Hello,

We build robot kits and test rigs and sell them from a catalogue to university labs, technical schools and small automation shops. Our customers want a heavier joint than hobby servos can give. Please design a high-torque position servo: one closed unit with its motor, gears and electronics inside, which turns to the angle that it is told. We expect to sell 500 a year.

It must lift and lower 20 kg on a 100 mm lever (19.6 N m) without a pause, in air of up to 40 °C, and reach 58.8 N m at stall. Running free on 24 V it should turn at 102°/s. The travel is 90° to each side. It must know its angle as soon as it is switched on, and play at the output should stay under 0.5°. Some units work beside coolant and get hosed down, so we need IP65.

Our brackets take four 7.5 mm holes on a rectangle of 39.5 x 116 mm, and the body has to sit between the two pairs. Our levers bolt on with eight M3 screws on a 34 mm circle. Without its lead, the unit must fit a space 60 mm wide, 145 mm long and 120 mm high along the output axis. It rides on moving arms, so please keep it to 800 g.

Power comes from our fused 24 V rail through an XT30 plug, 235 W at most. The command is the usual servo pulse, 500 to 2500 µs, on a three-way 2.54 mm plug.

We have CNC mills and lathes, a press brake, printers and an assembly bench. Our regular suppliers do castings, stampings, plastic and rubber moulding, extrusions, gear cutting, heat treatment, welding, plating and circuit boards.

Regards,
Head of product

# The design

**Torque, speed and the ratio**

Two load cases matter: 19.6 N m without a pause, which is a heat problem, and 58.8 N m at stall, which is a strength problem. The speed of 102°/s is 17 rpm.

A brushless motor of Ø32 x 38 mm, 300 rpm/V, runs at 7200 rpm on 24 V. Through a ratio of 390 that is 111°/s before friction, and the firmware, which isn't written here, has to hold it to 102°/s. A winding of 275 rpm/V would give 101.5°/s and just miss. With 4% lost in each of four meshes the train passes 0.85, and stall needs 58.8 / (390 x 0.85) = 0.18 N m. The motor gives 0.032 N m/A. I cut its current at 6.3 A, or 0.2 N m, which leaves 66 N m at the output.

A bigger motor on 160:1 would need 0.43 N m. That is 2.4 times the motor, some 330 g instead of 135 g, and the mass limit is already the hardest target.

A worm as the last stage would hold the load without current. But at about 50% efficiency the motor would need 0.34 N m and 10.7 A, which puts over 200 W into its winding. I stay with spur gears, so the load sinks when the power goes and could hurt someone. The motor must get a spring-applied brake that then holds the 20 kg; its mass, its coil's heat, and its length in the 15 mm of height left, have to be worked out.

Three meshes instead of four means steps of about 7.3:1. With a 12-tooth pinion of module 1 the last wheel would be 88 mm across. Squeezed to 50 mm, its teeth shrink to module 0.57, their root stress rises by two fifths, and the body fills the whole 60 mm. So there are four meshes: 12:60, 10:54, 12:52 and 12:40, with modules 0.4, 0.5, 0.7 and 1 as the torque grows.

**Folding the train**

With the motor straight under the output, the stack is 38 mm of motor, 10 mm of its pinion shaft, 9 mm for the angle sensor under the output shaft, 53 mm of gearbox and 17 mm of shaft and hub. That makes 127 mm, and only 120 are allowed. The motor therefore goes beside the output, with the driver board under the output end.

Laid in a line, the four centre distances add up to 78.8 mm. With the motor and the output gear at the ends, that makes 115 mm before any wall, and only 108.5 mm is free between the bracket holes. I fold the train so that motor and output are 55.3 mm apart, and stack the wheels in height. The third wheel runs 0.5 mm above the output gear, and the second 0.5 mm above the first. The body comes to 100 mm.

The width follows from the output gear: Ø41.2 over its tips, then clearance, the deck's 1.5 mm rim and 2 mm case walls make 51 mm.

**What stall does to gears, shafts and bearings**

At stall the last mesh carries 58.8 / 0.020 = 2940 N on a 14 mm face. I estimate 2075 MPa on the flank and 680 MPa at the root, which case-hardened 16MnCr5 should stand as an occasional load. All gears and shafts but the motor's are made of it.

The wheels sit right against their pinions, where a hob has no room to run out. So each wheel is hobbed alone, pressed on a round seat and laser-welded, and the pair is then hardened and its journals ground. The output gear has free necks on both sides and stays in one piece with its shaft.

The output turns in a 6002 in the cover and a 6001 in the deck, 34.5 mm apart. The tooth force is 2940 / cos 20° = 3130 N, and the lever adds 588 N above the cover. In the worst direction the upper bearing takes 2.1 kN of its 2.85 kN static rating, and the lower one 2.2 of 2.36 kN. The third and second shafts lie too close to their neighbours for ball bearings of enough capacity, so they run in needle cups with hardened shims. The light first shaft has two 624 ball bearings.

The hub sits on a 12 mm shaft with two keys. At stall they pass 9800 N. If they share it to three quarters, the pressure is 9800 / (1.5 x 16 x 1.5) = 272 MPa, against 600 MPa yield in the hub's stainless 420. A spigot on the hub reaches down into the cover's boss, which makes room for 18 mm keys.

**Housing, heat and water**

The mounting ears belong to the cover, and the deck is dowelled and screwed to the cover from below. Torque thus goes from the bearings to the bracket without crossing the case. With the lever pointing out over the output end, a bracket bolt takes at most 588 x 0.125 / (4 x 0.0613) + 588 / 4 = 447 N in shear.

Cover, deck and case are milled from 6061-T6. At 500 a year a casting would still need every bearing seat milled, and cover and deck each get all of their seats in one set-up, which keeps the shafts parallel.

At rated torque the motor draws 1.9 A through about 2.0 Ω, so 7 W in the winding and, with the iron's losses, about 9 W in all. Gap filler joins half of its can to a close seat in the case, and eight grooves are cut round the outside there. The six transistors press through a soft pad on a raised boss of the floor.

A load that sinks at full speed returns up to 19.6 x 1.78 = 35 W. A brake resistor on the driver board switches in at 30.5 V and takes 2 A, or 61 W. It isn't drawn yet; its size and a path for its heat have to be worked out.

Water has three ways in. A lip seal closes the shaft. A 1 mm silicone cord, pressed to 0.8 mm, closes the joint and passes inside the corner screws. An NBR grommet closes the lead's slot; EPDM would swell in the coolant's oil. That slot is open at the top, so the lead comes complete with its plugs and drops in with the gearbox.

**Angle and wiring**

A magnet on the lower end of the output shaft faces a sensor board 3 mm away. It reads the output itself, so gear play doesn't falsify the angle and no homing run is needed. Motor phases, Hall switches, sensor, supply and pulse all plug in below the deck. No wire crosses the moving joint.

**Putting it together**

The first and second shafts go into the deck together in mesh, then the third and output shafts, because their wheels overlap. The cover follows, over a sleeve that takes the seal's lip past the keyways. Boards are hung on posts and every plug is fitted while the gearbox is open all round. Then it drops into the case and four corner screws close it. For service the same four screws free the gearbox with its boards and lead, but the cured gap filler has to be pulled off the motor.

**Against the brief**

Three needs are missed: the 800 g, the holding brake and the end stop. The brake and the stop aren't in the model below, and without them it can't be released.

- 20 kg without a pause at 40 °C: to be tested. I estimate that it holds to about 45 °C, if the brake resistor gets a good path for its heat; the holding brake's coil will heat the case too and may use up those 5 °C.
- 58.8 N m at stall: 66 N m by calculation, to be tested. The lower output bearing has only 8% in hand at 58.8 N m; the full 66 N m, or a load centred 10 mm above the hub's flange, uses that up. The keyed 12 mm section is the other weak spot: plain, it would see 173 MPa in shear, and the keyways may double that. Before release I must find room for a stronger lower bearing and work out the stress at the keyways against the steel's yield.
- 102°/s: met by calculation, to be tested. 7200 / 390 gives 111°/s before friction. At 102°/s the motor turns at 6630 rpm, which takes 22.1 V and leaves 1.9 V for friction. That is 1.9 / 2.0 = 0.95 A, or 0.03 N m, half of what the motor needs to lift the 20 kg. Under 19.6 N m the output makes about 93°/s.
- 90° to each side: the gears allow it; the limits are firmware, to be tested. There is no clutch, and hub and cover need a stop just past 90°, since a firmware fault could swing the lever into someone. At 66 N m a single stop 20 mm from the axis would push on the shaft with 3.3 kN, more than the upper bearing's 2.85 kN. How to share that force, and whether gears, bearings and the keyed shaft stand the blow, has to be worked out.
- Angle at switch-on: the sensor reads it at the output; to be tested with the firmware.
- Play under 0.5°: to be tested. The meshes add up to 0.21°, and I expect 0.25° with the bearings. The other 0.25° is only 0.026 mm at the keys' 6 mm radius, so their fit in shaft and hub must be settled first.
- IP65: to be tested, also beside coolant. Its oil can swell the silicone cord too, which may have to become NBR.
- Bracket holes and lever screws: met, with 100 mm of body between the hole pairs.
- Space: met without the brake, at 51 x 128 x 104.9 mm; open until the brake's length is known.
- 235 W: met. 6.3 A at 24 V is 151 W.
- Plugs and pulse: plugs met; the pulse input is to be tested with the firmware.
- 800 g: missed. I estimate 906 g: 346 for cover, case and deck, 135 for the motor, 218 for the output shaft with all that turns on it, 103 for the other gears and shafts, and the rest in boards, bearings and screws. Lightening holes and a pocketed roof are already in. The holding brake, the stop and the brake resistor add to that, and I know no cheap way back to 800 g: can your arms carry more?
- 500 a year: not shown yet. That is two units on each working day, and the hours on your mills and at the bench are still to be added up. Only the grommet needs a mould.

design.py (build123d, millimetres) builds the pieces and their assembly, and ends with product, the parts list, where each made piece names the folder of its shop programs. Its other words: bodies: what moves as one, the first standing still; joins: how the copies of a body hold; joints: a tree, each at 0 in the pose drawn; couples: gears, screws, belts and cables; cables: drawn only; order: each copy with the way it comes from, and how far; show: about six seconds of the product at work; in_place: wound, tied or threaded where it sits; yearly: how many are made in a year; spec: the ratings, loads, sizes and flows of such a product; drives: what moves each axis; tools: tool points with their payload. Part 1 of 2:

FILE: design.py
from collections import namedtuple
from math import acos, atan2, cos, degrees, dist, pi, radians, sin, sqrt, tan

from build123d import *


# ---------------------------------------------------------------- Sizes
# Heights in the gearbox count from the joint face between case and cover.

# Body
length, width, corner_r = 100, 51, 3
wall = 2
room_l, room_w = length - 2 * wall, width - 2 * wall
lead_in = 0.3
m3_clear, m25_clear, m3_core, dowel_core = 3.4, 2.7, 2.5, 2.8

# Case
case_h, foot_chamfer = 55, 2
groove_count, groove_w, groove_pitch, groove_z = 8, 2, 4, 13
core_w, core_r, end_groove_depth = 37, 13, 1.5  # the grooves' root round the motor
side_groove_depth, core_flare_y, core_flare_r = 0.8, (-15, -27), (11, 21)
floor_t, room_r, ledge_z = 1.8, 12.5, 44.8
throat_y, throat_r, motor_gap = (-14.5, -26.5), 9, 0.3
ring_cord, rebate_w, rebate_h = 1, 1.2, 0.8
entry_z, slot_foot_w, slot_mouth_w, slot_r = 30, 10, 12, 4.5  # the lead's slot, open to the joint face
corner_screw_x, corner_screw_y, corner_screw_l = 22.3, 46.7, 12
corner_thread, corner_drill = 7, 10
spring_washer_d, spring_washer_t = 5.6, 1  # DIN 7980, pressed flat
knurl_count, knurl_depth = 28, 0.12  # on the corner screws' heads

# Cover
cover_h, flange_t, ear_l, top_chamfer = 25.6, 5, 14, 0.4
ear_hole_d, ear_hole_span = 7.5, (39.5, 116)
rib_w, rib_h, rib_l, rib_root_r = 3, 10.7, 12.3, 2.6
notch_r, notch_edge_r = 3.1, 2
boss_d, boss_top, boss_chamfer = 26, 32.6, 0.5
field_h, disc_d, spine_w, ramp_l = 0.8, 40, 18, 5
bar_count, bar_span, bar_l, bar_pitch, bar_y = 3, 44, 10, 20, -40
field_inner_r, field_outer_r, field_chamfer = 1.6, 1, 0.3
wall_root_r, spot_face_d = 0.5, 5.8
ceiling, roof, cavity_r, land_r = 14.3, 23.6, 4.2, 3
dowel_boss_h, dowel_land_y = 8, (-36, -27.5)
seat_wall, spar_w, roof_pocket_r, roof_pocket_end = 2, 10, 2.7, 36
boss_mouth_d, boss_mouth_z = 22, 28.6  # takes the hub's spigot

# Deck
deck_t, deck_play, deck_rim = 7, 0.1, 1.5
tray_z, motor_z, motor_pad_w, motor_pad_flare = -3, -9.8, 33, (-24, 10)  # the flare's y and radius
sump_z, sump_y, belly_z, belly_y, belly_r = -9, -10.5, -13, -13.5, 6
deck_boss_z, deck_boss_blend = -20.5, 5.2
deck_screw_span, deck_screw_l, long_deck_screw_l = (35, 83.6), 12, 20
deck_thread, deck_drill = 8, 10.5
dowel_d, dowel_l, dowel_ream, dowel_drill = 3, 8, 4.5, 5.2
dowel_tight_d, dowel_slip_d = 2.98, 3.02  # pressed into the cover; the deck slides on and shuts them in
dowel_at = [(-20, 5), (20, -35)]
shaft_pass_d = 24

# Gear train, 20 degree involute: 5 x 5.4 x 13/3 x 10/3 = 390
Gear = namedtuple("Gear", "module teeth shift z0 z1")
pressure_angle = 20
pinion_thinning, wheel_thinning = 0.02, 0.03  # off each tooth, for backlash
motor_pinion, first_wheel = Gear(0.4, 12, 0.4, -2.8, 0.5), Gear(0.4, 60, -0.4, -2.4, 0.6)  # the second wheel passes over the pinion's end
first_pinion, second_wheel = Gear(0.5, 10, 0.42, first_wheel.z1, 5.8), Gear(0.5, 54, -0.42, 1.1, 5.6)
second_pinion, third_wheel = Gear(0.7, 12, 0.4, second_wheel.z1, 13.9), Gear(0.7, 52, -0.4, 6.1, 13.6)
third_pinion, output_gear = Gear(1, 12, 0.4, -8.6, third_wheel.z0), Gear(1, 40, -0.4, -8.4, 5.6)
tooth_lead_in = 0.3

# Each wheel is pressed on a round seat up to its pinion, and laser-welded all round in the chamfer at its other face
WheelFit = namedtuple("WheelFit", "bore hub_d hub_h", defaults=[0, 0])
first_fit, second_fit, third_fit = WheelFit(4.1, 6.5, 0.6), WheelFit(7), WheelFit(10.2, 15, 0.3)
press, bore_chamfer = 0.02, 0.4
web_holes, web_hole_d, web_hole_circle = 8, 7, 23

# Bearings and their thrust shims as (bore, outside, width)
Bearing = namedtuple("Bearing", "bore outside width")
bearing_6002, bearing_6001, bearing_624 = Bearing(15, 32, 9), Bearing(12, 28, 8), Bearing(4, 13, 5)
needle_1010, needle_0606 = Bearing(10, 14, 10), Bearing(6, 10, 6)
shim_t, shim_play, shim_gap = 0.3, 0.05, 0.4
large_shim, small_shim = Bearing(10, 16, shim_t), Bearing(6, 10, shim_t)
upper_bearing_z, lower_bearing_top = 15, -11
ring_relief, end_float, bond_play = 0.5, 0.2, 0.02
# Inner rings are tight on k5 journals and outer rings slide into H7 seats; only the first shaft's upper bearing is bonded in the cover and takes
# a g5 journal. The needle cups are pressed into R7 seats and run on h5 journals.
upper_ring_press, lower_ring_press, small_ring_press, small_ring_play = 0.012, 0.01, 0.004, 0.004
journal_play, needle_play = 0.005, 0.015
relief_w, relief_ramp, relief_depth, root_r = 1.2, 0.4, 0.1, 0.4  # undercuts after DIN 509 E
shim_relief = (0.3, 0.7)  # depth and ramp of those at a shim, whose square bore must clear the round and lie flat on the shoulder
first_collar_d, first_collar_z, first_collar_ramp = 5.4, 11.5, 1.4
second_collar_d, third_thrust_d, third_bore_d = 6.9, 12, 5

# Output shaft
shaft_d, shaft_tip, shaft_play = 12, 49.9, 0.02
neck_d, collar_d, collar_t, collar_r, shoulder_r = 14, 17, 1, 0.5, 0.8
seal_lead_in = (0.5, 1)  # taper and length
shaft_bore_d, shaft_bore_l = 8, 40
key_w, key_l, key_depth, hub_keyway_depth = 4, 18, 2.5, 1.8  # DIN 6885 AB 4 x 4, as long as the hub
key_angles, key_chamfer, keyway_r = (-60, 60), 0.25, 0.2
clip_t, clip_groove_d, clip_groove_w, clip_back, clip_lug = 1, 11.5, 1.1, 1.7, 3.3  # DIN 471 for 12
clip_angle = 15
seal, seal_press, lip_press, seal_lid_t, seal_lid_hole = Bearing(15, 21, 3), 0.2, 0.6, 1, 16

# Hub
hub_z, hub_h, hub_flange_d, hub_flange_t, hub_collar_d = 33.6, 14, 40, 3, 22
hub_holes, hub_hole_circle, hub_angle = 8, 34, 143  # the angle lies between the keys; the set screw is opposite
set_screw_z, set_screw_l, set_screw_mouth_d = 8.5, 4, 3.8
spigot_d, spigot_l = 21, 4  # lengthens the keys and shields the seal

# Angle sensor
magnet_d, magnet_h = 6, 2.5
holder_d, holder_l, holder_stem_l, bond_gap = 9, 6, 4, 0.04
sensor_board_size, sensor_board_dy, sensor_post_x, sensor_post_l = (45, 14), -1.5, 19, 15

# Motor
motor_d, motor_l, motor_pilot_d, motor_pilot_h = 32, 38, 8, 2
motor_shaft_d, motor_thread = 4, 6
motor_screw_circle, motor_screw_angles, motor_screw_l, countersink_d = 22, (175, 265, 355), 12, 6.9

# Driver board
board_t, board_r, driver_board_size, driver_board_y = 1.6, 3, (45, 52), 14.5
driver_post_span, driver_post_l, post_flats, post_stud = (35, 43), 35, 4.5, 4
post_screw_l, power_pin_hole = 5, 1.7
transistor_size, transistor_pitch, transistor_rows = (5.15, 6.15, 1), 7.5, (-7, 0.8)
pad_size, pad_r, pad_t, pad_squeeze = (20.6, 15), 2, 2.5, 0.5
Plug = namedtuple("Plug", "poles pitch depth socket_h top")
vh2, vh3 = (Plug(n, 3.96, 8.5, 9.4, 16.5) for n in (2, 3))  # JST VH
ph3, ph4, ph6 = (Plug(n, 2, 4.5, 6, 8) for n in (3, 4, 6))  # JST PH
supply_socket_at, pulse_socket_at, phase_socket_at = (-6, 35, 0), (6.5, 35, 0), (0, 10.5, 0)  # x, y, angle
hall_socket_at, angle_socket_at, sensor_socket_at = (-18.5, 23.5, 90), (18.5, 23.5, 90), (-9.5, -1.5, 90)

# Lead
jacket_d, power_wire_d, signal_wire_d = 6.5, 2.2, 1.3
phase_wire_d, sensor_wire_d = 1.8, 0.9
grommet_flange_t, grommet_flange_w, grommet_squeeze, grommet_grip, boot_l = 1.5, 2, 0.25, 0.3, 12
grommet_neck_d, grommet_neck_l, anchor_l = 8.6, 3.5, 2.5
sleeve_line = [Vector(-77.5, -49, 4.2), Vector(-54.5, -53, 7.8), Vector(-35.5, -55, 12.8)]
outer_sleeve_d, inner_sleeve_d, wire_sleeve_d, wire_sleeve_l = 7.6, 6.4, 3.2, 18
xt30_size, xt30_pitch = (12, 5.2, 10.2), 5  # XT30U male
solder_gap = 1
servo_plug_size, servo_plug_pitch = (14.5, 2.6, 7.8), 2.54
power_plug_place = Location((-5.1, -58, 20.4), (0, -12.5, 0))
signal_plug_place = Pos(-14.6, -56, 9.4) * Rot(0, 0, -16) * Rot(0, 7, 0)


# ---------------------------------------------------------------- Worked out from the sizes

def polar(r, angle, centre=(0, 0)):
    return centre[0] + r * cos(radians(angle)), centre[1] + r * sin(radians(angle))


def heading(a, b):
    return degrees(atan2(b[1] - a[1], b[0] - a[0]))


def corners(span_x, span_y, y=0):
    return [(sx * span_x / 2, y + sy * span_y / 2) for sx, sy in ((-1, -1), (1, -1), (1, 1), (-1, 1))]


def centre_distance(pinion, wheel):
    return pinion.module * (pinion.teeth + wheel.teeth) / 2


def tip_d(gear):
    return gear.module * (gear.teeth + 2 + 2 * gear.shift)


def root_d(gear):
    return gear.module * (gear.teeth - 2.5 + 2 * gear.shift)


def thinning(gear):
    return pinion_thinning if gear.shift > 0 else wheel_thinning


def half_tooth(gear, d):
    """Half the angle that a tooth spans at diameter d, in degrees."""
    alpha = radians(pressure_angle)
    at_pitch = (pi / 2 + 2 * gear.shift * tan(alpha) - thinning(gear) / gear.module) / gear.teeth
    roll = acos(min(1, gear.module * gear.teeth * cos(alpha) / d))
    return degrees(at_pitch + tan(alpha) - alpha - tan(roll) + roll)


def meshed(wheel, wheel_at, wheel_angle, pinion, pinion_at):
    """The angle at which a pinion's teeth lie in the gaps of its wheel."""
    line = heading(wheel_at, pinion_at)
    return line + 180 + 180 / pinion.teeth + (line - wheel_angle) * wheel.teeth / pinion.teeth


output_at = (0, 25)
motor_at = (0, -30.3)
third_at = polar(centre_distance(third_pinion, output_gear), -81, output_at)
first_at = polar(centre_distance(motor_pinion, first_wheel), 126, motor_at)
_a, _b, _c = centre_distance(first_pinion, second_wheel), dist(first_at, third_at), centre_distance(second_pinion, third_wheel)
second_at = polar(_a, heading(first_at, third_at) - degrees(acos((_a**2 + _b**2 - _c**2) / (2 * _a * _b))), first_at)

third_angle = meshed(output_gear, output_at, hub_angle, third_pinion, third_at) % 360
second_angle = meshed(third_wheel, third_at, third_angle, second_pinion, second_at) % 360
first_angle = meshed(second_wheel, second_at, second_angle, first_pinion, first_at) % 360
rotor_angle = meshed(first_wheel, first_at, first_angle, motor_pinion, motor_at) % 360

corner_screws = corners(2 * corner_screw_x, 2 * corner_screw_y)
ear_holes = corners(*ear_hole_span)
deck_screws = corners(*deck_screw_span)
motor_screws = [polar(motor_screw_circle / 2, a, motor_at) for a in motor_screw_angles]
driver_posts = corners(*driver_post_span, driver_board_y)
sensor_posts = [(s * sensor_post_x, output_at[1] + sensor_board_dy) for s in (-1, 1)]
transistors = [(k * transistor_pitch, y) for y in transistor_rows for k in (-1, 0, 1)]

shaft_foot, upper_bearing_top = lower_bearing_top - bearing_6001.width, upper_bearing_z + bearing_6002.width
seal_top = boss_mouth_z - seal_lid_t
shoulder_z, hub_top = hub_z - spigot_l, hub_z + hub_h
keyway_l = key_w / 2 + key_l + end_float  # it runs out in the shoulder, past the key's square end
keyway_z = shoulder_z - key_w / 2 + keyway_l / 2
driver_z = case_h + belly_z - driver_post_l - board_t
sensor_z = case_h + belly_z - sensor_post_l - board_t
pad_y, pad_z = sum(transistor_rows) / 2, driver_z - transistor_size[2] - pad_t + pad_squeeze
outer_way, inner_way = ((b - a).normalized() for a, b in zip(sleeve_line, sleeve_line[1:]))

# Seats as (centre, height of the face that looks at the gears, steps)
Step = namedtuple("Step", "d depth lead_in", defaults=[lead_in])


def needle_step(bearing, sunk=0):
    return Step(bearing.outside - press, sunk + bearing.width, 0.2 if sunk else lead_in)


def ball_steps(bearing, play=0):
    return [Step(bearing.outside + play, bearing.width), Step(bearing.outside - 1.5, bearing.width + ring_relief, 0)]


cover_seats = {
    "output": (output_at, ceiling, [Step(bearing_6002.outside, upper_bearing_top + end_float - ceiling),
                                    Step(bearing_6002.outside - 3.5, upper_bearing_top + ring_relief - ceiling, 0),
                                    Step(seal.outside, seal_top - ceiling), Step(seal_lid_hole, boss_mouth_z - ceiling, 0)]),
    "third": (third_at, ceiling, [needle_step(needle_1010)]),
    "second": (second_at, ceiling, [needle_step(needle_0606)]),
    "first": (first_at, ceiling, ball_steps(bearing_624, bond_play)),
}
deck_seats = {
    "output": (output_at, sump_z, [Step(bearing_6001.outside, sump_z - shaft_foot), Step(shaft_pass_d, sump_z - deck_boss_z, 0)]),
    "third": (third_at, sump_z, [needle_step(needle_1010)]),
    "second": (second_at, tray_z, [Step(small_shim.outside + shim_gap, shim_t, 0), needle_step(needle_0606, shim_t),
                                   Step(needle_0606.bore + 2, tray_z - motor_z, 0)]),
    "first": (first_at, tray_z, ball_steps(bearing_624)),
    "motor": (motor_at, tray_z, [Step(motor_pilot_d, tray_z - motor_z, 0)]),
}

UP = (Align.CENTER, Align.CENTER, Align.MIN)
DOWN = (Align.CENTER, Align.CENTER, Align.MAX)


# ---------------------------------------------------------------- Shared sketches

def rounded(points):
    """A face from its corners (x, y, radius), counter-clockwise."""
    with BuildSketch() as s:
        Polygon(*(p[:2] for p in points), align=None)
        for x, y, r in points:
            if r:
                fillet(s.vertices().sort_by_distance((x, y, 0))[0], r)
    return s.sketch


def both_sides(right):
    """The right-hand corners, going toward +y, followed by their mirror images."""
    return [*right, *((-x, y, r) for x, y, r in reversed(right))]


def body_outline(extra=0):
    with BuildSketch() as s:
        RectangleRounded(width, length + 2 * extra, corner_r)
    return s.sketch


def room_outline(grow=0):
    with BuildSketch() as s:
        RectangleRounded(room_w + 2 * grow, room_l + 2 * grow, room_r + grow)
    return s.sketch


def turned(points):
    """A half section from (diameter, z) points, to be revolved about Z; a third number rounds that corner."""
    section = rounded([(d / 2, z, sum(r)) for d, z, *r in points])
    with BuildSketch(Plane.XZ) as s:
        add(section)
    return s.sketch


def seat_section(steps, way):
    """A stepped seat with a lead-in at each mouth, going from z = 0 along way."""
    points, z = [(0, 0)], 0
    for d, depth, lead in steps:
        points += [(d + 2 * lead, z), (d, z + lead), (d, depth)] if lead else [(d, z), (d, depth)]
        z = depth
    return [(d, way * z) for d, z in [*points, (0, z)]]


def seat(steps, way):
    with BuildPart() as p:
        revolve(turned(seat_section(steps, way)), Axis.Z)
    return p.part


def blind_hole(d, full, core, depth, way):
    """A tapped or reamed hole: its full diameter, then the core drill and its point."""
    with BuildPart() as p:
        revolve(turned([(0, 0), (d + 2 * lead_in, 0), (d, way * lead_in), (d, way * full), (core, way * full), (core, way * depth),
                        (0, way * (depth + 0.18 * core))]), Axis.Z)
    return p.part


def gear_outline(gear, beyond=0):
    """Involute teeth, the first one on +x; beyond carries them on past their tips."""
    tip, root = tip_d(gear) + beyond, root_d(gear)
    base = gear.module * gear.teeth * cos(radians(pressure_angle))
    foot, pitch = max(base, root), 360 / gear.teeth
    flank = [foot + (tip - foot) * (k / 4) ** 1.5 for k in range(5)]
    on_flank = lambda d, side: polar(d / 2, side * half_tooth(gear, d))
    with BuildLine() as tooth:
        for side in (-1, 1):
            Spline(*(on_flank(d, side) for d in flank))
            if foot > root:
                Line(on_flank(root, side), on_flank(foot, side))
        ThreePointArc(on_flank(tip, -1), on_flank(tip, 0), on_flank(tip, 1))
        ThreePointArc(on_flank(root, 1), polar(root / 2, pitch / 2), polar(root / 2, pitch - half_tooth(gear, root)))
    edges = tooth.edges()
    with BuildSketch() as s:
        make_face([edge.rotate(Axis.Z, k * pitch) for k in range(gear.teeth) for edge in edges])
    return s.sketch


# ---------------------------------------------------------------- Case

def well_outline():
    """The room for the boards, which narrows into a close seat round the motor."""
    r = motor_d / 2 + motor_gap
    room = rounded(both_sides([(r, motor_at[1], 0), (r, throat_y[1], throat_r), (room_w / 2, throat_y[0], throat_r), (room_w / 2, room_l / 2, room_r)]))
    with BuildSketch() as s:
        add(room)
        with Locations(motor_at):
            Circle(r)
    return s.sketch


def core_outline():
    """What the cooling grooves leave: they are deep beside the motor and run out at the far end."""
    side = width / 2 - side_groove_depth
    return rounded(both_sides([(core_w / 2, end_groove_depth - length / 2, core_r), (core_w / 2, core_flare_y[1], core_flare_r[1]),
                               (side, core_flare_y[0], core_flare_r[0]), (side, length / 2 + corner_r, 0)]))


def pad_outline():
    with BuildSketch() as s:
        with Locations((0, pad_y)):
            RectangleRounded(*pad_size, pad_r)
    return s.sketch


def slot_outline(grow=0, top=case_h - entry_z):
    """The lead's slot about the lead's axis; it widens toward its mouth, so that the grommet wedges in."""
    depth = slot_foot_w / 2
    at_top = depth + (slot_mouth_w - slot_foot_w) / 2 * (top + depth) / (case_h - entry_z + depth)
    return rounded(both_sides([(depth + grow, -depth - grow, slot_r + grow), (at_top + grow, top, 0)]))


groove_levels = [groove_z + k * groove_pitch for k in range(groove_count)]


def make_case():
    with BuildPart() as p:
        extrude(body_outline(), case_h)
        chamfer(p.faces().sort_by(Axis.Z)[0].edges(), foot_chamfer)
        with BuildSketch(*(Plane.XY.offset(z) for z in groove_levels)):
            Rectangle(width + 2, length + 2)
            add(core_outline(), mode=Mode.SUBTRACT)
        extrude(amount=groove_w, mode=Mode.SUBTRACT)
        for outline, z in ((room_outline(rebate_w), case_h - rebate_h), (room_outline(), ledge_z), (well_outline(), floor_t)):
            with BuildSketch(Plane.XY.offset(z)):
                add(outline)
            extrude(amount=case_h - z, mode=Mode.SUBTRACT)
        with BuildSketch(Plane.XY.offset(floor_t)):  # takes the transistors' heat
            add(pad_outline())
        extrude(amount=pad_z - floor_t)
        with Locations(*((x, y, case_h) for x, y in corner_screws)):
            add(blind_hole(3, corner_thread, m3_core, corner_drill, -1), mode=Mode.SUBTRACT)
        with BuildSketch(Plane.XZ.offset(-length / 2)):
            with Locations((0, entry_z)):
                add(slot_outline())
        extrude(amount=wall, mode=Mode.SUBTRACT)
    return p.part


# ---------------------------------------------------------------- Cover

def tower_outline():
    """The gearbox above the flange, notched at each corner for a screw."""
    x, y = corner_screw_x - notch_r, corner_screw_y - notch_r
    far = [(width / 2, y, notch_edge_r), (x, y, notch_r), (x, length / 2, notch_edge_r)]
    return rounded(both_sides([(x, -y, r) for x, y, r in reversed(far)] + far))


def ribbed_outline():
    """The gearbox with both ribs and the rounds at their roots."""
    with BuildSketch() as s:
        add(tower_outline())
        Rectangle(rib_w, length + 2 * rib_l)
        fillet([v for v in s.vertices() if abs(v.X) < rib_w and abs(v.Y) < length / 2 + 1], rib_root_r)
    return s.sketch


def field_outline():
    """The raised field on top: a disc round the boss, a spine and three cross bars."""
    with BuildSketch() as s:
        with Locations(output_at):
            Circle(disc_d / 2)
        with Locations((0, bar_y - ramp_l)):
            Rectangle(spine_w, output_at[1] - bar_y + ramp_l, align=(Align.CENTER, Align.MIN))
        with Locations(*((0, bar_y + k * bar_pitch) for k in range(bar_count))):
            Rectangle(bar_span, bar_l, align=(Align.CENTER, Align.MIN))
        last_edge = bar_y + (bar_count - 1) * bar_pitch + bar_l
        fillet([v for v in s.vertices() if abs(v.X) < bar_span / 2 - 0.1 and bar_y - 0.1 < v.Y < last_edge + 0.1], field_inner_r)
        fillet([v for v in s.vertices() if abs(v.X) > bar_span / 2 - 0.1], field_outer_r)
    return s.sketch


def cavity_corners(inset=0):
    """The gear room's corners round the lands of deck screws and dowels, from the right-hand dowel on; inset leaves the deck its rim."""
    x, y = room_w / 2 - inset, room_l / 2 - inset
    land_x, land_y = (span / 2 - land_r for span in deck_screw_span)
    far = both_sides([(x, land_y, cavity_r), (land_x, land_y, land_r), (land_x, y, cavity_r)])
    boss_y = dowel_at[0][1]
    boss = [(-x, boss_y + dowel_boss_h, cavity_r), (dowel_boss_h - room_w / 2, boss_y, land_r), (-x, boss_y - dowel_boss_h, cavity_r)]
    near = [(-x, -land_y, cavity_r), (-land_x, -land_y, land_r), (-land_x, -y, cavity_r), (land_x, -y, cavity_r),
            (land_x, dowel_land_y[0], land_r), (x, dowel_land_y[1], cavity_r)]
    return far + boss, near


def cavity_outline(inset=0):
    far, near = cavity_corners(inset)
    return rounded(far + near)


def roof_pocket():
    """Lightens the roof round the spar that carries the bearing seats."""
    cavity = cavity_outline()
    with BuildSketch() as spar:
        for centre, _, steps in cover_seats.values():
            with Locations(Pos(*centre) * Rot(0, 0, heading(centre, third_at))):
                Circle(steps[0].d / 2 + seat_wall)
                if centre != third_at:
                    Rectangle(dist(centre, third_at), spar_w, align=(Align.MIN, Align.CENTER))
        Polygon(first_at, second_at, third_at, align=None)
    with BuildSketch() as s:
        add(cavity)
        add(spar.sketch, mode=Mode.SUBTRACT)
        with Locations((0, roof_pocket_end)):
            Rectangle(width, length, align=(Align.CENTER, Align.MIN), mode=Mode.SUBTRACT)
        offset(amount=-roof_pocket_r)
        offset(amount=roof_pocket_r)
    return s.sketch


def make_cover():
    with BuildPart() as p:
        # Gearbox with its ribs, blended into the flange and ears
        extrude(tower_outline(), cover_h)
        chamfer(p.faces().sort_by(Axis.Z)[-1].edges(), top_chamfer)
        extrude(ribbed_outline(), flange_t + rib_h)
        Box(2 * width, 2 * length, flange_t, align=UP)
        fillet(p.faces().filter_by_position(Axis.Z, flange_t, flange_t)[0].inner_wires()[0].edges(), wall_root_r)
        with BuildSketch(Plane.YZ):
            for s in (-1, 1):
                Polygon((s * length / 2, flange_t + rib_h), (s * (length / 2 + rib_l), flange_t), (s * (length / 2 + ear_l), flange_t),
                        (s * (length / 2 + ear_l), flange_t + rib_h), align=None)
        extrude(amount=rib_w / 2 + rib_root_r, both=True, mode=Mode.SUBTRACT)
        extrude(body_outline(ear_l), cover_h, mode=Mode.INTERSECT)
        # Raised field, which ends in a ramp, and the shaft's boss
        with BuildSketch(Plane.XY.offset(cover_h)):
            add(field_outline())
        extrude(amount=field_h)
        chamfer(p.faces().sort_by(Axis.Z)[-1].edges(), field_chamfer)
        with BuildSketch(Plane.YZ):
            Polygon((bar_y, cover_h + field_h), (bar_y - ramp_l, cover_h + field_h), (bar_y - ramp_l, cover_h), align=None)
        extrude(amount=spine_w / 2 + field_inner_r, both=True, mode=Mode.SUBTRACT)
        with Locations((*output_at, cover_h)):
            Cylinder(boss_d / 2, boss_top - cover_h, align=UP)
        chamfer(p.faces().sort_by(Axis.Z)[-1].edges(), boss_chamfer)
        # Holes for mounting, and for the corner screws with their spot faces
        with Locations(*((x, y, flange_t) for x, y in ear_holes)):
            add(seat([Step(ear_hole_d, flange_t)], -1), mode=Mode.SUBTRACT)
        with Locations(*((x, y, flange_t) for x, y in corner_screws)):
            Cylinder(m3_clear / 2, flange_t, align=DOWN, mode=Mode.SUBTRACT)
            Cylinder(spot_face_d / 2, wall_root_r, align=UP, mode=Mode.SUBTRACT)
        # Inside
        extrude(cavity_outline(), ceiling, mode=Mode.SUBTRACT)
        extrude(roof_pocket(), roof, dir=(0, 0, 1), mode=Mode.SUBTRACT)
        for centre, face, steps in cover_seats.values():
            with Locations((*centre, face)):
                add(seat(steps, 1), mode=Mode.SUBTRACT)
        with Locations((*output_at, boss_mouth_z)):
            Cylinder(boss_mouth_d / 2, boss_top - boss_mouth_z, align=UP, mode=Mode.SUBTRACT)
        with Locations(*deck_screws):
            add(blind_hole(3, deck_thread, m3_core, deck_drill, 1), mode=Mode.SUBTRACT)
        with Locations(*dowel_at):
            add(blind_hole(dowel_tight_d, dowel_ream, dowel_core, dowel_drill, 1), mode=Mode.SUBTRACT)
    return p.part


# ---------------------------------------------------------------- Deck

def tray_outline():
    return cavity_outline(deck_play + deck_rim)


def sump_outline():
    """The tray's deep end, for the last stage."""
    far, _ = cavity_corners(deck_play + deck_rim)
    x = far[0][0]
    return rounded([*far, (-x, sump_y, cavity_r), (x, sump_y, cavity_r)])


belly_corner = (room_w / 2 - deck_play - lead_in, room_l / 2 - deck_play - lead_in, room_r - deck_play - lead_in)


def belly_outline():
    """The underside of the sump."""
    return rounded(both_sides([(belly_corner[0], belly_y, belly_r), belly_corner]))


def motor_pad_outline():
    x = motor_pad_w / 2
    return rounded(both_sides([(x, motor_at[1] - x, motor_d / 2), (x, *motor_pad_flare), (belly_corner[0], belly_y, belly_r), belly_corner]))


def deck_boss_outline():
    """One boss round the lower bearings of the last stage."""
    with BuildSketch() as s:
        for centre, bearing in ((output_at, bearing_6001), (third_at, needle_1010)):
            with Locations(centre):
                Circle(bearing.outside / 2 + seat_wall)
        with Locations(Pos(*third_at) * Rot(0, 0, heading(third_at, output_at))):
            Rectangle(dist(third_at, output_at), needle_1010.outside + 3, align=(Align.MIN, Align.CENTER))
        offset(amount=deck_boss_blend)
        offset(amount=-deck_boss_blend)
    return s.sketch


def make_deck():
    with BuildPart() as p:
        extrude(room_outline(-deck_play), -deck_t)
        extrude(motor_pad_outline(), motor_z)
        extrude(belly_outline(), belly_z)
        chamfer(p.faces().sort_by(Axis.Z)[0].edges(), lead_in)
        extrude(deck_boss_outline(), deck_boss_z, dir=(0, 0, 1))
        extrude(tray_outline(), tray_z, mode=Mode.SUBTRACT)
        extrude(sump_outline(), sump_z, mode=Mode.SUBTRACT)
        for centre, face, steps in deck_seats.values():
            with Locations((*centre, face)):
                add(seat(steps, -1), mode=Mode.SUBTRACT)
        with Locations(*dowel_at):
            add(blind_hole(dowel_slip_d, dowel_ream, dowel_core, dowel_drill, -1), mode=Mode.SUBTRACT)
        with Locations(*deck_screws):
            Hole(m3_clear / 2)
        with Locations(*((x, y, tray_z) for x, y in motor_screws)):
            CounterSinkHole(m3_clear / 2, countersink_d / 2, tray_z - motor_z, counter_sink_angle=90)
        with Locations(*driver_posts, *sensor_posts):
            Hole(2.5 / 2)  # M2.5
    return p.part


# ---------------------------------------------------------------- Gears and shafts but for the output shaft's tip

def journal(d, end, shoulder, r=root_r, relief=(relief_depth, relief_ramp)):
    """(diameter, z) points of a ground journal from its chamfered end to the rounded undercut at its shoulder."""
    depth, ramp = relief
    way, neck = (1 if shoulder > end else -1), d - 2 * depth
    return [(d - 2 * lead_in, end), (d, end + way * lead_in), (d, shoulder - way * relief_w),
            (neck, shoulder - way * (relief_w - ramp)), (neck, shoulder, r)]


def step(d, z0, z1):
    return [(d, z0), (d, z1)]


def wheel_seat(fit, face, shoulder):
    """From the root of the weld, inside the wheel's face, to the pinion."""
    return [(fit.bore + press, face + (bore_chamfer if shoulder > face else -bore_chamfer)), (fit.bore + press, shoulder, root_r)]


# The turned blanks, as (diameter, z) from the lower end up
thrust_z, journal_short = ceiling - shim_t - end_float / 2, 0.3
first_shaft_profile = [
    *journal(bearing_624.bore + small_ring_press, tray_z - bearing_624.width + 0.1, tray_z, 0), *wheel_seat(first_fit, tray_z, first_pinion.z0),
    *step(tip_d(first_pinion), first_pinion.z0, first_pinion.z1), (first_fit.bore, first_pinion.z1, root_r),
    (first_fit.bore, first_collar_z - first_collar_ramp), *step(first_collar_d, first_collar_z, ceiling - end_float),
    *journal(bearing_624.bore - small_ring_play, ceiling + bearing_624.width - 0.1, ceiling - end_float)[::-1]]
second_foot_z = tray_z + end_float / 2
second_shaft_profile = [
    *journal(needle_0606.bore - journal_play, tray_z - shim_t - needle_0606.width + journal_short, second_foot_z, relief=shim_relief),
    *step(second_collar_d, second_foot_z, second_wheel.z0), *wheel_seat(second_fit, second_wheel.z0, second_pinion.z0),
    *step(tip_d(second_pinion), second_pinion.z0, thrust_z - tooth_lead_in), (tip_d(second_pinion) - 4 * tooth_lead_in, thrust_z),
    *journal(needle_0606.bore - journal_play, ceiling + needle_0606.width - journal_short, thrust_z, relief=shim_relief)[::-1]]
third_shaft_profile = [
    *journal(needle_1010.bore - journal_play, sump_z - needle_1010.width + journal_short, third_pinion.z0, relief=shim_relief), (third_thrust_d, third_pinion.z0),
    *step(tip_d(third_pinion), third_pinion.z0 + tooth_lead_in, third_pinion.z1), *wheel_seat(third_fit, thrust_z, third_pinion.z1)[::-1],
    *journal(needle_1010.bore - journal_play, ceiling + needle_1010.width - journal_short, thrust_z, 0)[::-1]]
foot_seat_d, ring_seat_d = bearing_6001.bore + lower_ring_press, bearing_6002.bore + upper_ring_press
seal_track_d, hub_seat_d, collar_z = seal.bore - shaft_play, shaft_d - shaft_play, upper_bearing_z - collar_t
output_shaft_profile = [
    *journal(foot_seat_d, shaft_foot, lower_bearing_top), (neck_d, lower_bearing_top), (neck_d, output_gear.z0, root_r),
    *step(tip_d(output_gear), output_gear.z0, output_gear.z1), (neck_d, output_gear.z1, root_r), (neck_d, collar_z, collar_r),
    *step(collar_d, collar_z, upper_bearing_z), *journal(ring_seat_d, upper_bearing_top, upper_bearing_z)[:1:-1], (ring_seat_d, upper_bearing_top),
    *step(seal_track_d, upper_bearing_top, shoulder_z - seal_lead_in[1]), (seal_track_d - seal_lead_in[0], shoulder_z),
    (hub_seat_d, shoulder_z, shoulder_r), (hub_seat_d, hub_top), *step(clip_groove_d, hub_top, hub_top + clip_groove_w),
    *step(hub_seat_d, hub_top + clip_groove_w, shaft_tip - 0.5), (hub_seat_d - 1, shaft_tip)]


def blank(profile):
    return turned([(0, profile[0][1]), *profile, (0, profile[-1][1])])


def tooth_gaps(gear):
    """What the hob takes away."""
    outline = gear_outline(gear, 0.1 * gear.module)
    with BuildSketch() as s:
        Circle(tip_d(gear))
        add(outline, mode=Mode.SUBTRACT)
    return s.sketch


def hobbed(gear):
    """The length that the hob cuts: the teeth and the rounds at their ends."""
    return gear.z0 - root_r, gear.z1 + root_r


def pinion_shaft(profile, pinion):
    z0, z1 = hobbed(pinion)
    with BuildPart() as p:
        revolve(blank(profile), Axis.Z)
        with BuildSketch(Plane.XY.offset(z0)):
            add(tooth_gaps(pinion))
        extrude(amount=z1 - z0, mode=Mode.SUBTRACT)
    return p.part


def make_first_shaft():
    return pinion_shaft(first_shaft_profile, first_pinion)


def make_second_shaft():
    return pinion_shaft(second_shaft_profile, second_pinion)


def make_third_shaft():
    with BuildPart() as p:
        add(pinion_shaft(third_shaft_profile, third_pinion))
        Hole(third_bore_d / 2)
    return p.part


def keyway():
    """On +x, with rounded corners at its floor."""
    with BuildPart() as p:
        with BuildSketch(Plane.YZ.offset(shaft_d / 2 - key_depth)):
            with Locations((0, keyway_z)):
                SlotOverall(keyway_l, key_w, rotation=90)
        extrude(amount=2 * key_depth)
        fillet(p.faces().sort_by(Axis.X)[0].edges(), keyway_r)
    return p.part


def make_output_shaft():
    with BuildPart() as p:
        add(pinion_shaft(output_shaft_profile, output_gear))
        with Locations(*(Rot(0, 0, angle) for angle in key_angles)):
            add(keyway(), mode=Mode.SUBTRACT)
        with Locations((0, 0, shaft_foot)):
            add(blind_hole(shaft_bore_d, holder_stem_l + 1, shaft_bore_d - 0.2, shaft_bore_l, 1), mode=Mode.SUBTRACT)
        with Locations((0, 0, output_gear.z0)), PolarLocations(web_hole_circle / 2, web_holes):
            Cylinder(web_hole_d / 2, output_gear.z1 - output_gear.z0, align=UP, mode=Mode.SUBTRACT)
    return p.part


def wheel(gear, fit, lightened=False):
    """Its hub, if it has one, is on top and is its thrust face."""
    width = gear.z1 - gear.z0
    top, mouth = width + fit.hub_h, fit.bore + 2 * bore_chamfer
    with BuildPart() as p:
        extrude(gear_outline(gear), width, dir=(0, 0, 1))
        if fit.hub_h:
            Cylinder(fit.hub_d / 2, top, align=UP)
        revolve(blank([(mouth, 0), *step(fit.bore, bore_chamfer, top - bore_chamfer), (mouth, top)]), Axis.Z, mode=Mode.SUBTRACT)
        if lightened:
            with PolarLocations(web_hole_circle / 2, web_holes):
                Hole(web_hole_d / 2)
    return p.part


def make_first_wheel():
    return wheel(first_wheel, first_fit)


def make_second_wheel():
    return wheel(second_wheel, second_fit)


def make_third_wheel():
    return wheel(third_wheel, third_fit, lightened=True)


# ---------------------------------------------------------------- Output

hub_profile = [(spigot_d - 2 * lead_in, -spigot_l), (spigot_d, lead_in - spigot_l), (spigot_d, 0, root_r), (hub_flange_d - 2 * lead_in, 0),
               *step(hub_flange_d, lead_in, hub_flange_t - lead_in), (hub_flange_d - 2 * lead_in, hub_flange_t),
               (hub_collar_d, hub_flange_t, root_r), (hub_collar_d, hub_h - 0.5), (hub_collar_d - 1, hub_h)]


def make_hub():
    with BuildPart() as p:
        revolve(blank(hub_profile), Axis.Z)
        with Locations((0, 0, -spigot_l)):
            add(seat([Step(shaft_d, spigot_l + hub_h, shoulder_r)], 1), mode=Mode.SUBTRACT)
            with Locations(*(Rot(0, 0, angle) for angle in key_angles)):  # keyways
                Box(shaft_d / 2 + hub_keyway_depth, key_w, spigot_l + hub_h, align=(Align.MIN, Align.CENTER, Align.MIN), mode=Mode.SUBTRACT)
        with Locations((0, 0, hub_flange_t)), PolarLocations(hub_hole_circle / 2, hub_holes):
            add(seat([Step(3, hub_flange_t)], -1), mode=Mode.SUBTRACT)  # M3, for the load
        with Locations(Pos(-hub_collar_d / 2, 0, set_screw_z) * Rot(0, 90, 0)):
            add(seat([Step(3, hub_collar_d / 2, (set_screw_mouth_d - 3) / 2)], 1), mode=Mode.SUBTRACT)  # M3, for the set screw
    return p.part


stem_d = shaft_bore_d - bond_gap
magnet_holder_profile = [*step(holder_d, 0, holder_l), *step(stem_d, holder_l, holder_l + holder_stem_l - lead_in), (stem_d - 2 * lead_in, holder_l + holder_stem_l)]
magnet_pocket_d = magnet_d + 0.05


def make_magnet_holder():
    """Keeps the magnet off the steel shaft and on its axis"""
    with BuildPart() as p:
        revolve(blank(magnet_holder_profile), Axis.Z)
        add(seat([Step(magnet_pocket_d, magnet_h)], 1), mode=Mode.SUBTRACT)
    return p.part


# ---------------------------------------------------------------- Boards

def circuit_board(size, y, holes):
    with BuildPart() as p:
        with BuildSketch():
            with Locations((0, y)):
                RectangleRounded(*size, board_r)
            with Locations(*holes):
                Circle(m25_clear / 2, mode=Mode.SUBTRACT)
        extrude(amount=board_t)
    return p.part


def make_driver_board():
    with BuildPart() as p:
        add(circuit_board(driver_board_size, driver_board_y, driver_posts))
        for kind, (x, y, angle) in ((vh2, supply_socket_at), (vh3, phase_socket_at)):
            with Locations(Pos(x, y) * Rot(0, 0, angle)), GridLocations(kind.pitch, 0, kind.poles, 1):
                Hole(power_pin_hole / 2)
    return p.part


def make_sensor_board():
    return circuit_board(sensor_board_size, sensor_board_dy, [(x, sensor_board_dy) for x, _ in sensor_posts])


def make_thermal_pad():
    """Filled silicone sheet with an adhesive back, drawn at its free thickness."""
    with BuildPart() as p:
        with BuildSketch():
            RectangleRounded(*pad_size, pad_r)
        extrude(amount=pad_t)
    return p.part


# ---------------------------------------------------------------- Grommet

grommet_bore, grommet_inside = jacket_d - grommet_grip, -wall - grommet_flange_t
grommet_end = grommet_inside - grommet_neck_l


def make_grommet():
    """Slides down the case's slot with the gearbox, and is pressed home by the cover; z = 0 is the wall's outside, and y is up."""
    top = case_h - entry_z + grommet_squeeze
    ribs = [point for k in range(4) for point in (*step(10.4 - 0.6 * k, 2 + 2.5 * k, 3.5 + 2.5 * k), *step(9 - 0.4 * k, 3.5 + 2.5 * k, 4.5 + 2.5 * k))]
    tongue, outer, inner = slot_outline(grommet_squeeze, top), slot_outline(grommet_flange_w, top), slot_outline(grommet_flange_w, case_h + belly_z - entry_z)
    with BuildPart() as p:
        extrude(tongue, -wall)
        extrude(outer, grommet_flange_t)
        with BuildSketch(Plane.XY.offset(-wall)):  # ends under the deck, whose rim backs the tongue from there up
            add(inner)
        extrude(amount=-grommet_flange_t)
        with Locations((0, case_h - entry_z - rebate_h, -wall)):  # carries the sealing ring's rebate across the slot
            Box(2 * slot_mouth_w, 2 * rebate_h, rebate_w, align=(Align.CENTER, Align.MIN, Align.MIN), mode=Mode.SUBTRACT)
        revolve(blank([*step(grommet_neck_d, grommet_end, 0), *step(11.5, 0, 2), *ribs]), Axis.Z)
        Hole(grommet_bore / 2)
    return p.part


# ---------------------------------------------------------------- Bought parts

def revolved(points):
    with BuildPart() as p:
        revolve(turned(points), Axis.Z)
    return p.part


def tube(bore, outside, h):
    return revolved([*step(outside, 0, h), *step(bore, h, 0)])


def socket_screw(d, l, head, flats, depth):
    """A screw with a hexagon socket; head is its outline as (diameter, z) from the shank up."""
    with BuildPart() as p:
        revolve(blank([(0.76 * d, -l), (d, 0.12 * d - l), *head]), Axis.Z)
        with BuildSketch(Plane.XY.offset(head[-1][1])):
            RegularPolygon(flats / 2, 6, major_radius=False)
        extrude(amount=-depth, mode=Mode.SUBTRACT)
    return p.part


def make_cap_screw(l):
    return socket_screw(3, l, [(3, 0), (5.5, 0), (5.5, 2.7), (5, 3)], 2.5, 1.65)


def make_corner_screw():
    """A cap screw with a straight knurl on its head."""
    with BuildPart() as p:
        add(make_cap_screw(corner_screw_l))
        with BuildSketch(Plane.XY.offset(0.3)):
            with PolarLocations(5.5 / 2 + knurl_depth, knurl_count):
                RegularPolygon(2 * knurl_depth, 4)
        extrude(amount=3, mode=Mode.SUBTRACT)
    return p.part


def make_motor_screw():
    return socket_screw(3, motor_screw_l, [(3, -1.86), (6.72, 0)], 2, 1.3)


def make_board_screw():
    return socket_screw(2.5, post_screw_l, [(2.5, 0), (4.7, 0), (4.7, 0.25), (3.7, 0.95), (2, 1.3)], 1.5, 0.9)


def make_set_screw():
    return socket_screw(3, set_screw_l, [(3, 0)], 1.5, 1.5)


def make_spring_washer():
    with BuildPart() as p:
        add(tube(3.1, spring_washer_d, spring_washer_t))
        Box(3, 0.3, spring_washer_t, align=(Align.MIN, Align.CENTER, Align.MIN), mode=Mode.SUBTRACT)
    return p.part


def make_dowel():
    return revolved([(0, 0), (2.4, 0), *step(dowel_d, 0.3, dowel_l - 0.3), (2.4, dowel_l), (0, dowel_l)])


def make_post(l):
    """A hexagon spacer that hangs from z = 0 by its M2.5 stud."""
    with BuildPart() as p:
        with BuildSketch():
            RegularPolygon(post_flats / 2, 6, major_radius=False)
        extrude(amount=-l)
        Cylinder(2.5 / 2, post_stud, align=UP)
        with Locations((0, 0, -l)):
            Cylinder(2.5 / 2, post_screw_l - 0.5, align=UP, mode=Mode.SUBTRACT)
    return p.part


def make_inner_ring(b):
    return tube(b.bore, b.bore + 0.32 * (b.outside - b.bore), b.width)


def make_outer_ring(b):
    """With the balls and their shields, which lie below its faces."""
    inner, race = b.bore + 0.32 * (b.outside - b.bore) + 0.1, b.bore + 0.72 * (b.outside - b.bore)
    return revolved([*step(b.outside, 0, b.width), *step(race, b.width, b.width - 0.3), *step(inner, b.width - 0.3, 0.3), *step(race, 0.3, 0)])


def make_needle_bearing(b):
    """Cup and needles as one ring, with the needles' inscribed circle as its bore once it is pressed in."""
    return revolved([(b.outside - 0.6, 0), *step(b.outside, 0.3, b.width - 0.3), (b.outside - 0.6, b.width), (b.bore + 0.4, b.width),
                     *step(b.bore + needle_play, b.width - 0.6, 0.6), (b.bore + 0.4, 0)])


def make_shim(b):
    return tube(b.bore + shim_play, b.outside, b.width)


def make_shaft_seal():
    """Its lip points to the weather and is drawn into the shaft, on which it presses."""
    h = seal.width
    return revolved([*step(seal.outside + seal_press, 0, h), (seal.outside - 2, h), (seal.outside - 2, 1), (seal.bore + 2, 1), (seal.bore + 1.6, h - 0.6),
                     (seal.bore + 0.6, h - 0.6), (seal.bore - lip_press, h - 1.4), (seal.bore + 0.8, 0)])


def make_case_seal():
    """Stretched round the deck's rim, which carries it into the case's rebate."""
    path = room_outline(ring_cord / 2 - deck_play).wire()
    with BuildPart() as p:
        with BuildSketch(Plane(path @ 0, z_dir=path % 0)):
            Circle(ring_cord / 2)
        sweep(path=path)
    return p.part


def make_key():
    with BuildPart() as p:
        with BuildSketch(Plane.YZ):
            Rectangle(key_w, key_l - key_w / 2, align=(Align.CENTER, Align.MIN))
            with Locations((0, key_l - key_w / 2)):
                Circle(key_w / 2)
        extrude(amount=key_w)
        chamfer(p.faces().filter_by(Axis.X).edges(), key_chamfer)
    return p.part


def make_circlip():
    r = clip_groove_d / 2
    lugs = [polar(r + clip_lug / 2, a) for a in (-17, 17)]
    with BuildPart() as p:
        with BuildSketch():
            with Locations((-0.4, 0)):
                Circle(r + clip_back - 0.4)
            with Locations(*lugs):
                Circle(clip_lug / 2 + 0.1)
                Circle(1.7 / 2, mode=Mode.SUBTRACT)
            Circle(r, mode=Mode.SUBTRACT)
            Rectangle(2 * r, 1, align=(Align.MIN, Align.CENTER), mode=Mode.SUBTRACT)
        extrude(amount=clip_t)
    return p.part


def make_magnet():
    return revolved([(0, 0), (magnet_d - 0.3, 0), *step(magnet_d, 0.2, magnet_h - 0.2), (magnet_d - 0.3, magnet_h), (0, magnet_h)])


rotor_d, rotor_z = 15, (7 - motor_l, -7)


def make_motor_stator():
    """Can, end bells and wound stack; the mounting face is z = 0."""
    bore, gap = motor_shaft_d + 0.04, rotor_d + 0.8
    low, high = rotor_z[0] - 0.5, rotor_z[1] + 0.5
    with BuildPart() as p:
        revolve(turned([(0, -motor_l), (motor_d - 1, -motor_l), *step(motor_d, 0.5 - motor_l, 0), *step(motor_pilot_d, 0, motor_pilot_h - lead_in),
                        (motor_pilot_d - 2 * lead_in, motor_pilot_h), *step(bore, motor_pilot_h, high), *step(gap, high, low),
                        *step(bore, low, 1 - motor_l), (0, 1 - motor_l)]), Axis.Z)
        with PolarLocations(motor_screw_circle / 2, 4, motor_screw_angles[0]):
            Cylinder(3 / 2, motor_thread, align=DOWN, mode=Mode.SUBTRACT)
    return p.part


def make_motor_rotor():
    """Magnet ring on a pinion shaft: the teeth are one piece with it, and their roots lie outside its full diameter."""
    pinion = motor_pinion._replace(z0=motor_pinion.z0 - motor_z, z1=motor_pinion.z1 - motor_z)
    return pinion_shaft([*step(motor_shaft_d, 1.2 - motor_l, rotor_z[0]), *step(rotor_d, *rotor_z), (motor_shaft_d, rotor_z[1]),
                         (motor_shaft_d, pinion.z0, root_r), *step(tip_d(pinion), pinion.z0, pinion.z1)], pinion)


def make_gap_filler():
    """Spread on the motor's seat in the case, where it cures and leads the motor's heat to the fins; z = 0 is the motor's rear end."""
    with BuildPart() as p:
        with BuildSketch(Plane.XY.offset(0.5)):
            Circle(motor_d / 2 + motor_gap)
            Circle(motor_d / 2, mode=Mode.SUBTRACT)
            Rectangle(2 * motor_d, motor_d, align=(Align.CENTER, Align.MIN), mode=Mode.SUBTRACT)
        extrude(amount=motor_l - 2)
    return p.part


def make_transistor():
    with BuildPart() as p:
        Box(*transistor_size, align=DOWN)
    return p.part


def plug_width(kind):
    return (kind.poles - 1) * kind.pitch + 3.9


def make_socket(kind):
    with BuildPart() as p:
        Box(plug_width(kind), kind.depth, kind.socket_h, align=UP)
        with Locations((0, 0, 1.5)):
            Box(plug_width(kind) - 1, kind.depth - 1, kind.socket_h, align=UP, mode=Mode.SUBTRACT)
            with Locations((0, -kind.depth / 2)):
                Box(kind.pitch, 2, kind.socket_h, align=UP, mode=Mode.SUBTRACT)
    return p.part


def make_plug(kind):
    """The crimp housing for that header, with its key, its grip and a mouth for each wire."""
    with BuildPart() as p:
        with Locations((0, 0, 1.5)):
            Box(plug_width(kind) - 1 + press, kind.depth - 1 + press, kind.top - 1.5, align=UP)
            with Locations((0, 0.5 - kind.depth / 2)):
                Box(kind.pitch - 0.2, 1, kind.top - 1.5, align=UP)
        with Locations((0, 0, kind.top)):
            Box(plug_width(kind), kind.depth, 1, align=DOWN)
            with GridLocations(kind.pitch, 0, kind.poles, 1):
                Box(0.7 * kind.pitch, 0.7 * kind.pitch, 1, align=DOWN, mode=Mode.SUBTRACT)
    return p.part


def make_anchor():
    """A cable tie drawn into the grommet's neck, which it clamps on the jacket; the inner flange passes a pull on the lead to the wall"""
    with BuildPart() as p:
        with BuildSketch():
            Circle(grommet_neck_d / 2 + 0.85)
            with Locations((0, -grommet_neck_d / 2 - 1.5)):
                RectangleRounded(4.5, 4, 0.6)
            Circle(grommet_neck_d / 2 - 0.15, mode=Mode.SUBTRACT)
        extrude(amount=anchor_l)
    return p.part


def make_lead_sleeve():
    """Shrunk over the jacket's end, from its origin on the jacket to the bare cores."""
    start, bend, end = (point - sleeve_line[0] for point in sleeve_line)
    stations = [(start, outer_way, outer_sleeve_d, jacket_d), (bend - outer_way * 2, outer_way, outer_sleeve_d, jacket_d),
                (bend, outer_way + inner_way, jacket_d + 0.5, jacket_d), (bend + inner_way * 4, inner_way, inner_sleeve_d + 0.9, inner_sleeve_d),
                ((bend + end) / 2, inner_way, inner_sleeve_d, inner_sleeve_d - 0.8), (end, inner_way, inner_sleeve_d, inner_sleeve_d - 0.8)]
    with BuildPart() as p:
        for side, mode in enumerate((Mode.ADD, Mode.SUBTRACT)):
            for centre, way, *diameters in stations:
                with BuildSketch(Plane(centre, x_dir=way.cross(Vector(0, 0, 1)), z_dir=way)):
                    Circle(diameters[side] / 2)
            loft(ruled=True, mode=mode)
    return p.part


def make_wire_sleeve():
    """Shrunk over a power wire at its plug."""
    return revolved([*step(wire_sleeve_d + 0.4, 0, 3.5), (wire_sleeve_d, 6), (wire_sleeve_d - 0.2, wire_sleeve_l), *step(power_wire_d + 0.1, wire_sleeve_l, 0)])

def make_power_plug():
    """XT30U male: a keyed shroud round two pins, with a finger grip at the wire end, x = 0."""
    l, t, h = xt30_size
    with BuildPart() as p:
        with BuildSketch(Plane.YZ) as shroud:
            RectangleRounded(t, h, 0.5)
        extrude(amount=l)
        with BuildSketch(Plane.YZ.offset(l)):
            Rectangle(t - 1.2, h - 1.2)
            chamfer(vertices().group_by(Axis.Y)[-1], 1.2)
        extrude(amount=-7, mode=Mode.SUBTRACT)
        with BuildSketch(Plane.YZ.offset(l - 7)):
            with GridLocations(0, xt30_pitch, 1, 2):
                Circle(1)
        extrude(amount=6)
        with BuildSketch(Plane.XZ.offset(t / 2), Plane.XZ.offset(0.3 - t / 2)):
            with Locations((2.1, 0)):
                RectangleRounded(2.8, h - 2.2, 0.6)
        extrude(amount=-0.3, mode=Mode.SUBTRACT)
        with Locations(*((x, 0, s * h / 2) for x in (1.2, 2.6) for s in (-1, 1))):
            Box(0.7, t, 0.6, mode=Mode.SUBTRACT)
    return p.part


def make_signal_plug():
    """Three-way servo plug: a thicker collar at the wire end, x = 0, and latch windows in its back."""
    l, t, h = servo_plug_size
    with BuildPart() as p:
        Box(l, t, h, align=(Align.MIN, Align.CENTER, Align.CENTER))
        Box(5.5, t + 0.3, h + 0.4, align=(Align.MIN, Align.CENTER, Align.CENTER))
        for k in (-1, 0, 1):
            with Locations((l, 0, k * servo_plug_pitch)):
                Box(8, 1.2, 1.4, mode=Mode.SUBTRACT)
            with Locations((0, 0, k * servo_plug_pitch)):
                Box(3, 1.8, 1.8, mode=Mode.SUBTRACT)
            with Locations((8.5, t / 2, k * servo_plug_pitch)):
                Box(2, 1, 1.5, mode=Mode.SUBTRACT)
    return p.part


# ---------------------------------------------------------------- Places

def at(centre, z=0, angle=0):
    """A place in the gearbox, z above the joint face."""
    return Pos(*centre, case_h + z) * Rot(0, 0, angle)


def along(a, b):
    return Plane(a, z_dir=b - a).location


def spot(place, *point):
    return (place * Pos(*point)).position


def on_driver_board(x, y, angle):
    return Pos(x, y, driver_z + board_t) * Rot(0, 0, angle)


FLIP = Rot(180, 0, 0)
gearbox = at((0, 0))
output, third = at(output_at, 0, hub_angle), at(third_at, 0, third_angle)
second, first = at(second_at, 0, second_angle), at(first_at, 0, first_angle)
rotor = at(motor_at, 0, rotor_angle)
supply_place, pulse_place, phase_place, hall_place, angle_place = (
    on_driver_board(*s) for s in (supply_socket_at, pulse_socket_at, phase_socket_at, hall_socket_at, angle_socket_at))
sensor_place = Pos(*output_at, sensor_z) * Pos(*sensor_socket_at[:2]) * Rot(0, 0, sensor_socket_at[2]) * FLIP
entry = Plane((0, length / 2, entry_z), x_dir=(-1, 0, 0), z_dir=(0, 1, 0)).location
anchor_z = grommet_end + (grommet_neck_l - anchor_l) / 2
jacket_start = grommet_end - 0.3
# Both power wires leave their plug toward the split, each under its own sleeve
black_sleeve = (spot(power_plug_place, -solder_gap, 0, xt30_pitch / 2), Vector(-22.7, -56, 16.8))
red_sleeve = (spot(power_plug_place, -solder_gap, 0, -xt30_pitch / 2), Vector(-22.5, -58.8, 14.1))

if __name__ == "__main__":
    corner_screw, board_screw, motor_screw = make_corner_screw(), make_board_screw(), make_motor_screw()
    deck_screw, long_deck_screw = make_cap_screw(deck_screw_l), make_cap_screw(long_deck_screw_l)
    spring_washer, dowel, key, transistor = make_spring_washer(), make_dowel(), make_key(), make_transistor()
    long_post, short_post = make_post(driver_post_l), make_post(sensor_post_l)
    small_needles, large_needles = make_needle_bearing(needle_0606), make_needle_bearing(needle_1010)
    small_washer, large_washer = make_shim(small_shim), make_shim(large_shim)
    angle_socket, angle_plug, wire_sleeve = make_socket(ph4), make_plug(ph4), make_wire_sleeve()
    assembly = Compound(children=[
        make_case(),  # Case-1
        gearbox * make_cover(),  # Cover-1
        gearbox * make_deck(),  # Deck-1
        at((0, 0), -rebate_h / 2) * make_case_seal(),  # Case seal-1
        *[at(c, flange_t, 90) * spring_washer for c in corner_screws],  # Spring washer
        *[at(c, flange_t + spring_washer_t) * corner_screw for c in corner_screws],  # Corner screw
        *[at(c, -deck_t) * FLIP * deck_screw for c in deck_screws[:2]],  # Deck screw
        *[at(c, belly_z) * FLIP * long_deck_screw for c in deck_screws[2:]],  # Long deck screw
        *[at(c, -dowel_l / 2) * dowel for c in dowel_at],  # Dowel
        at(motor_at, motor_z) * make_motor_stator(),  # Motor stator-1
        rotor * Pos(0, 0, motor_z) * make_motor_rotor(),  # Motor rotor-1
        *[at(c, tray_z + (6.72 - countersink_d) / 2) * motor_screw for c in motor_screws],  # Motor screw
        at(motor_at, motor_z - motor_l) * make_gap_filler(),  # Gap filler-1
        first * make_first_shaft(),  # First shaft-1
        first * Pos(0, 0, first_wheel.z1) * FLIP * make_first_wheel(),  # First wheel-1
        at(first_at, tray_z - bearing_624.width) * make_outer_ring(bearing_624),  # Deck bearing outer-1
        at(first_at, tray_z - bearing_624.width) * make_inner_ring(bearing_624),  # Deck bearing inner-1
        at(first_at, ceiling) * make_outer_ring(bearing_624),  # Cover bearing outer-1
        at(first_at, ceiling) * make_inner_ring(bearing_624),  # Cover bearing inner-1
        second * make_second_shaft(),  # Second shaft-1
        second * Pos(0, 0, second_wheel.z0) * make_second_wheel(),  # Second wheel-1
        *[at(second_at, z) * small_needles for z in (tray_z - shim_t - needle_0606.width, ceiling)],  # Small needle bearing
        *[at(second_at, z) * small_washer for z in (tray_z - shim_t, thrust_z)],  # Small shim
        third * make_third_shaft(),  # Third shaft-1
        third * Pos(0, 0, third_wheel.z0) * make_third_wheel(),  # Third wheel-1
        *[at(third_at, z) * large_needles for z in (sump_z - needle_1010.width, ceiling)],  # Large needle bearing
        *[at(third_at, z) * large_washer for z in (sump_z, thrust_z)],  # Large shim
        output * make_output_shaft(),  # Output shaft-1
        at(output_at, shaft_foot) * make_outer_ring(bearing_6001),  # Lower bearing outer-1
        at(output_at, shaft_foot) * make_inner_ring(bearing_6001),  # Lower bearing inner-1
        at(output_at, upper_bearing_z) * make_outer_ring(bearing_6002),  # Upper bearing outer-1
        at(output_at, upper_bearing_z) * make_inner_ring(bearing_6002),  # Upper bearing inner-1
        at(output_at, seal_top - seal.width) * make_shaft_seal(),  # Shaft seal-1
        *[output * Rot(0, 0, a) * Pos(shaft_d / 2 - key_depth, 0, shoulder_z) * key for a in key_angles],  # Key
        output * Pos(0, 0, hub_z) * make_hub(),  # Hub-1
        output * Pos(-hub_seat_d / 2 - set_screw_l, 0, hub_z + set_screw_z) * Rot(0, -90, 0) * make_set_screw(),  # Set screw-1
        at(output_at, hub_top + (clip_groove_w - clip_t) / 2, clip_angle) * make_circlip(),  # Circlip-1
        output * Pos(0, 0, shaft_foot - holder_l) * make_magnet_holder(),  # Magnet holder-1
        output * Pos(0, 0, shaft_foot - holder_l) * make_magnet(),  # Magnet-1
        *[at(c, belly_z) * short_post for c in sensor_posts],  # Short post
        *[at(c, belly_z) * long_post for c in driver_posts],  # Long post
        Pos(*output_at, sensor_z) * make_sensor_board(),  # Sensor board-1
        Pos(0, 0, driver_z) * make_driver_board(),  # Driver board-1
        *[Pos(*c, sensor_z) * FLIP * board_screw for c in sensor_posts],  # Board screw
        *[Pos(*c, driver_z) * FLIP * board_screw for c in driver_posts],  # Board screw
        *[Pos(*c, driver_z) * transistor for c in transistors],  # Transistor
        Pos(0, pad_y, pad_z) * make_thermal_pad(),  # Thermal pad-1
        supply_place * make_socket(vh2),  # Supply socket-1
        supply_place * make_plug(vh2),  # Supply plug-1
        pulse_place * make_socket(ph3),  # Pulse socket-1
        pulse_place * make_plug(ph3),  # Pulse plug-1
        phase_place * make_socket(vh3),  # Phase socket-1
        phase_place * make_plug(vh3),  # Phase plug-1
        hall_place * make_socket(ph6),  # Hall socket-1
        hall_place * make_plug(ph6),  # Hall plug-1
        *[place * angle_socket for place in (angle_place, sensor_place)],  # Sensor socket
        *[place * angle_plug for place in (angle_place, sensor_place)],  # Sensor plug
        entry * make_grommet(),  # Grommet-1
        entry * Pos(0, 0, anchor_z) * make_anchor(),  # Cable anchor-1
        Pos(sleeve_line[0]) * make_lead_sleeve(),  # Lead sleeve-1
        along(*black_sleeve) * wire_sleeve,  # Black wire sleeve-1
        along(*red_sleeve) * wire_sleeve,  # Red wire sleeve-1
        power_plug_place * make_power_plug(),  # Power plug-1
        signal_plug_place * make_signal_plug(),  # Signal plug-1
    ])


# ---------------------------------------------------------------- Product

ABOVE, BELOW = [0, 0, 1], [0, 0, -1]


def copies(name, count):
    return [f"{name}-{k + 1}" for k in range(count)]


def rings(bearing):
    return [f"{bearing} bearing outer-1", f"{bearing} bearing inner-1"]


def put(names, way, travel):
    return {"put": [names] if isinstance(names, str) else names, "from": list(way), "travel": travel}


def put_round(name, *moves):
    """A piece whose way out of its place turns a corner."""
    return {"put": [name], "path": [list(move) for move in moves]}


def group(name, base, *steps):
    return {"group": name, "steps": [{"put": [base] if isinstance(base, str) else base}, *steps]}
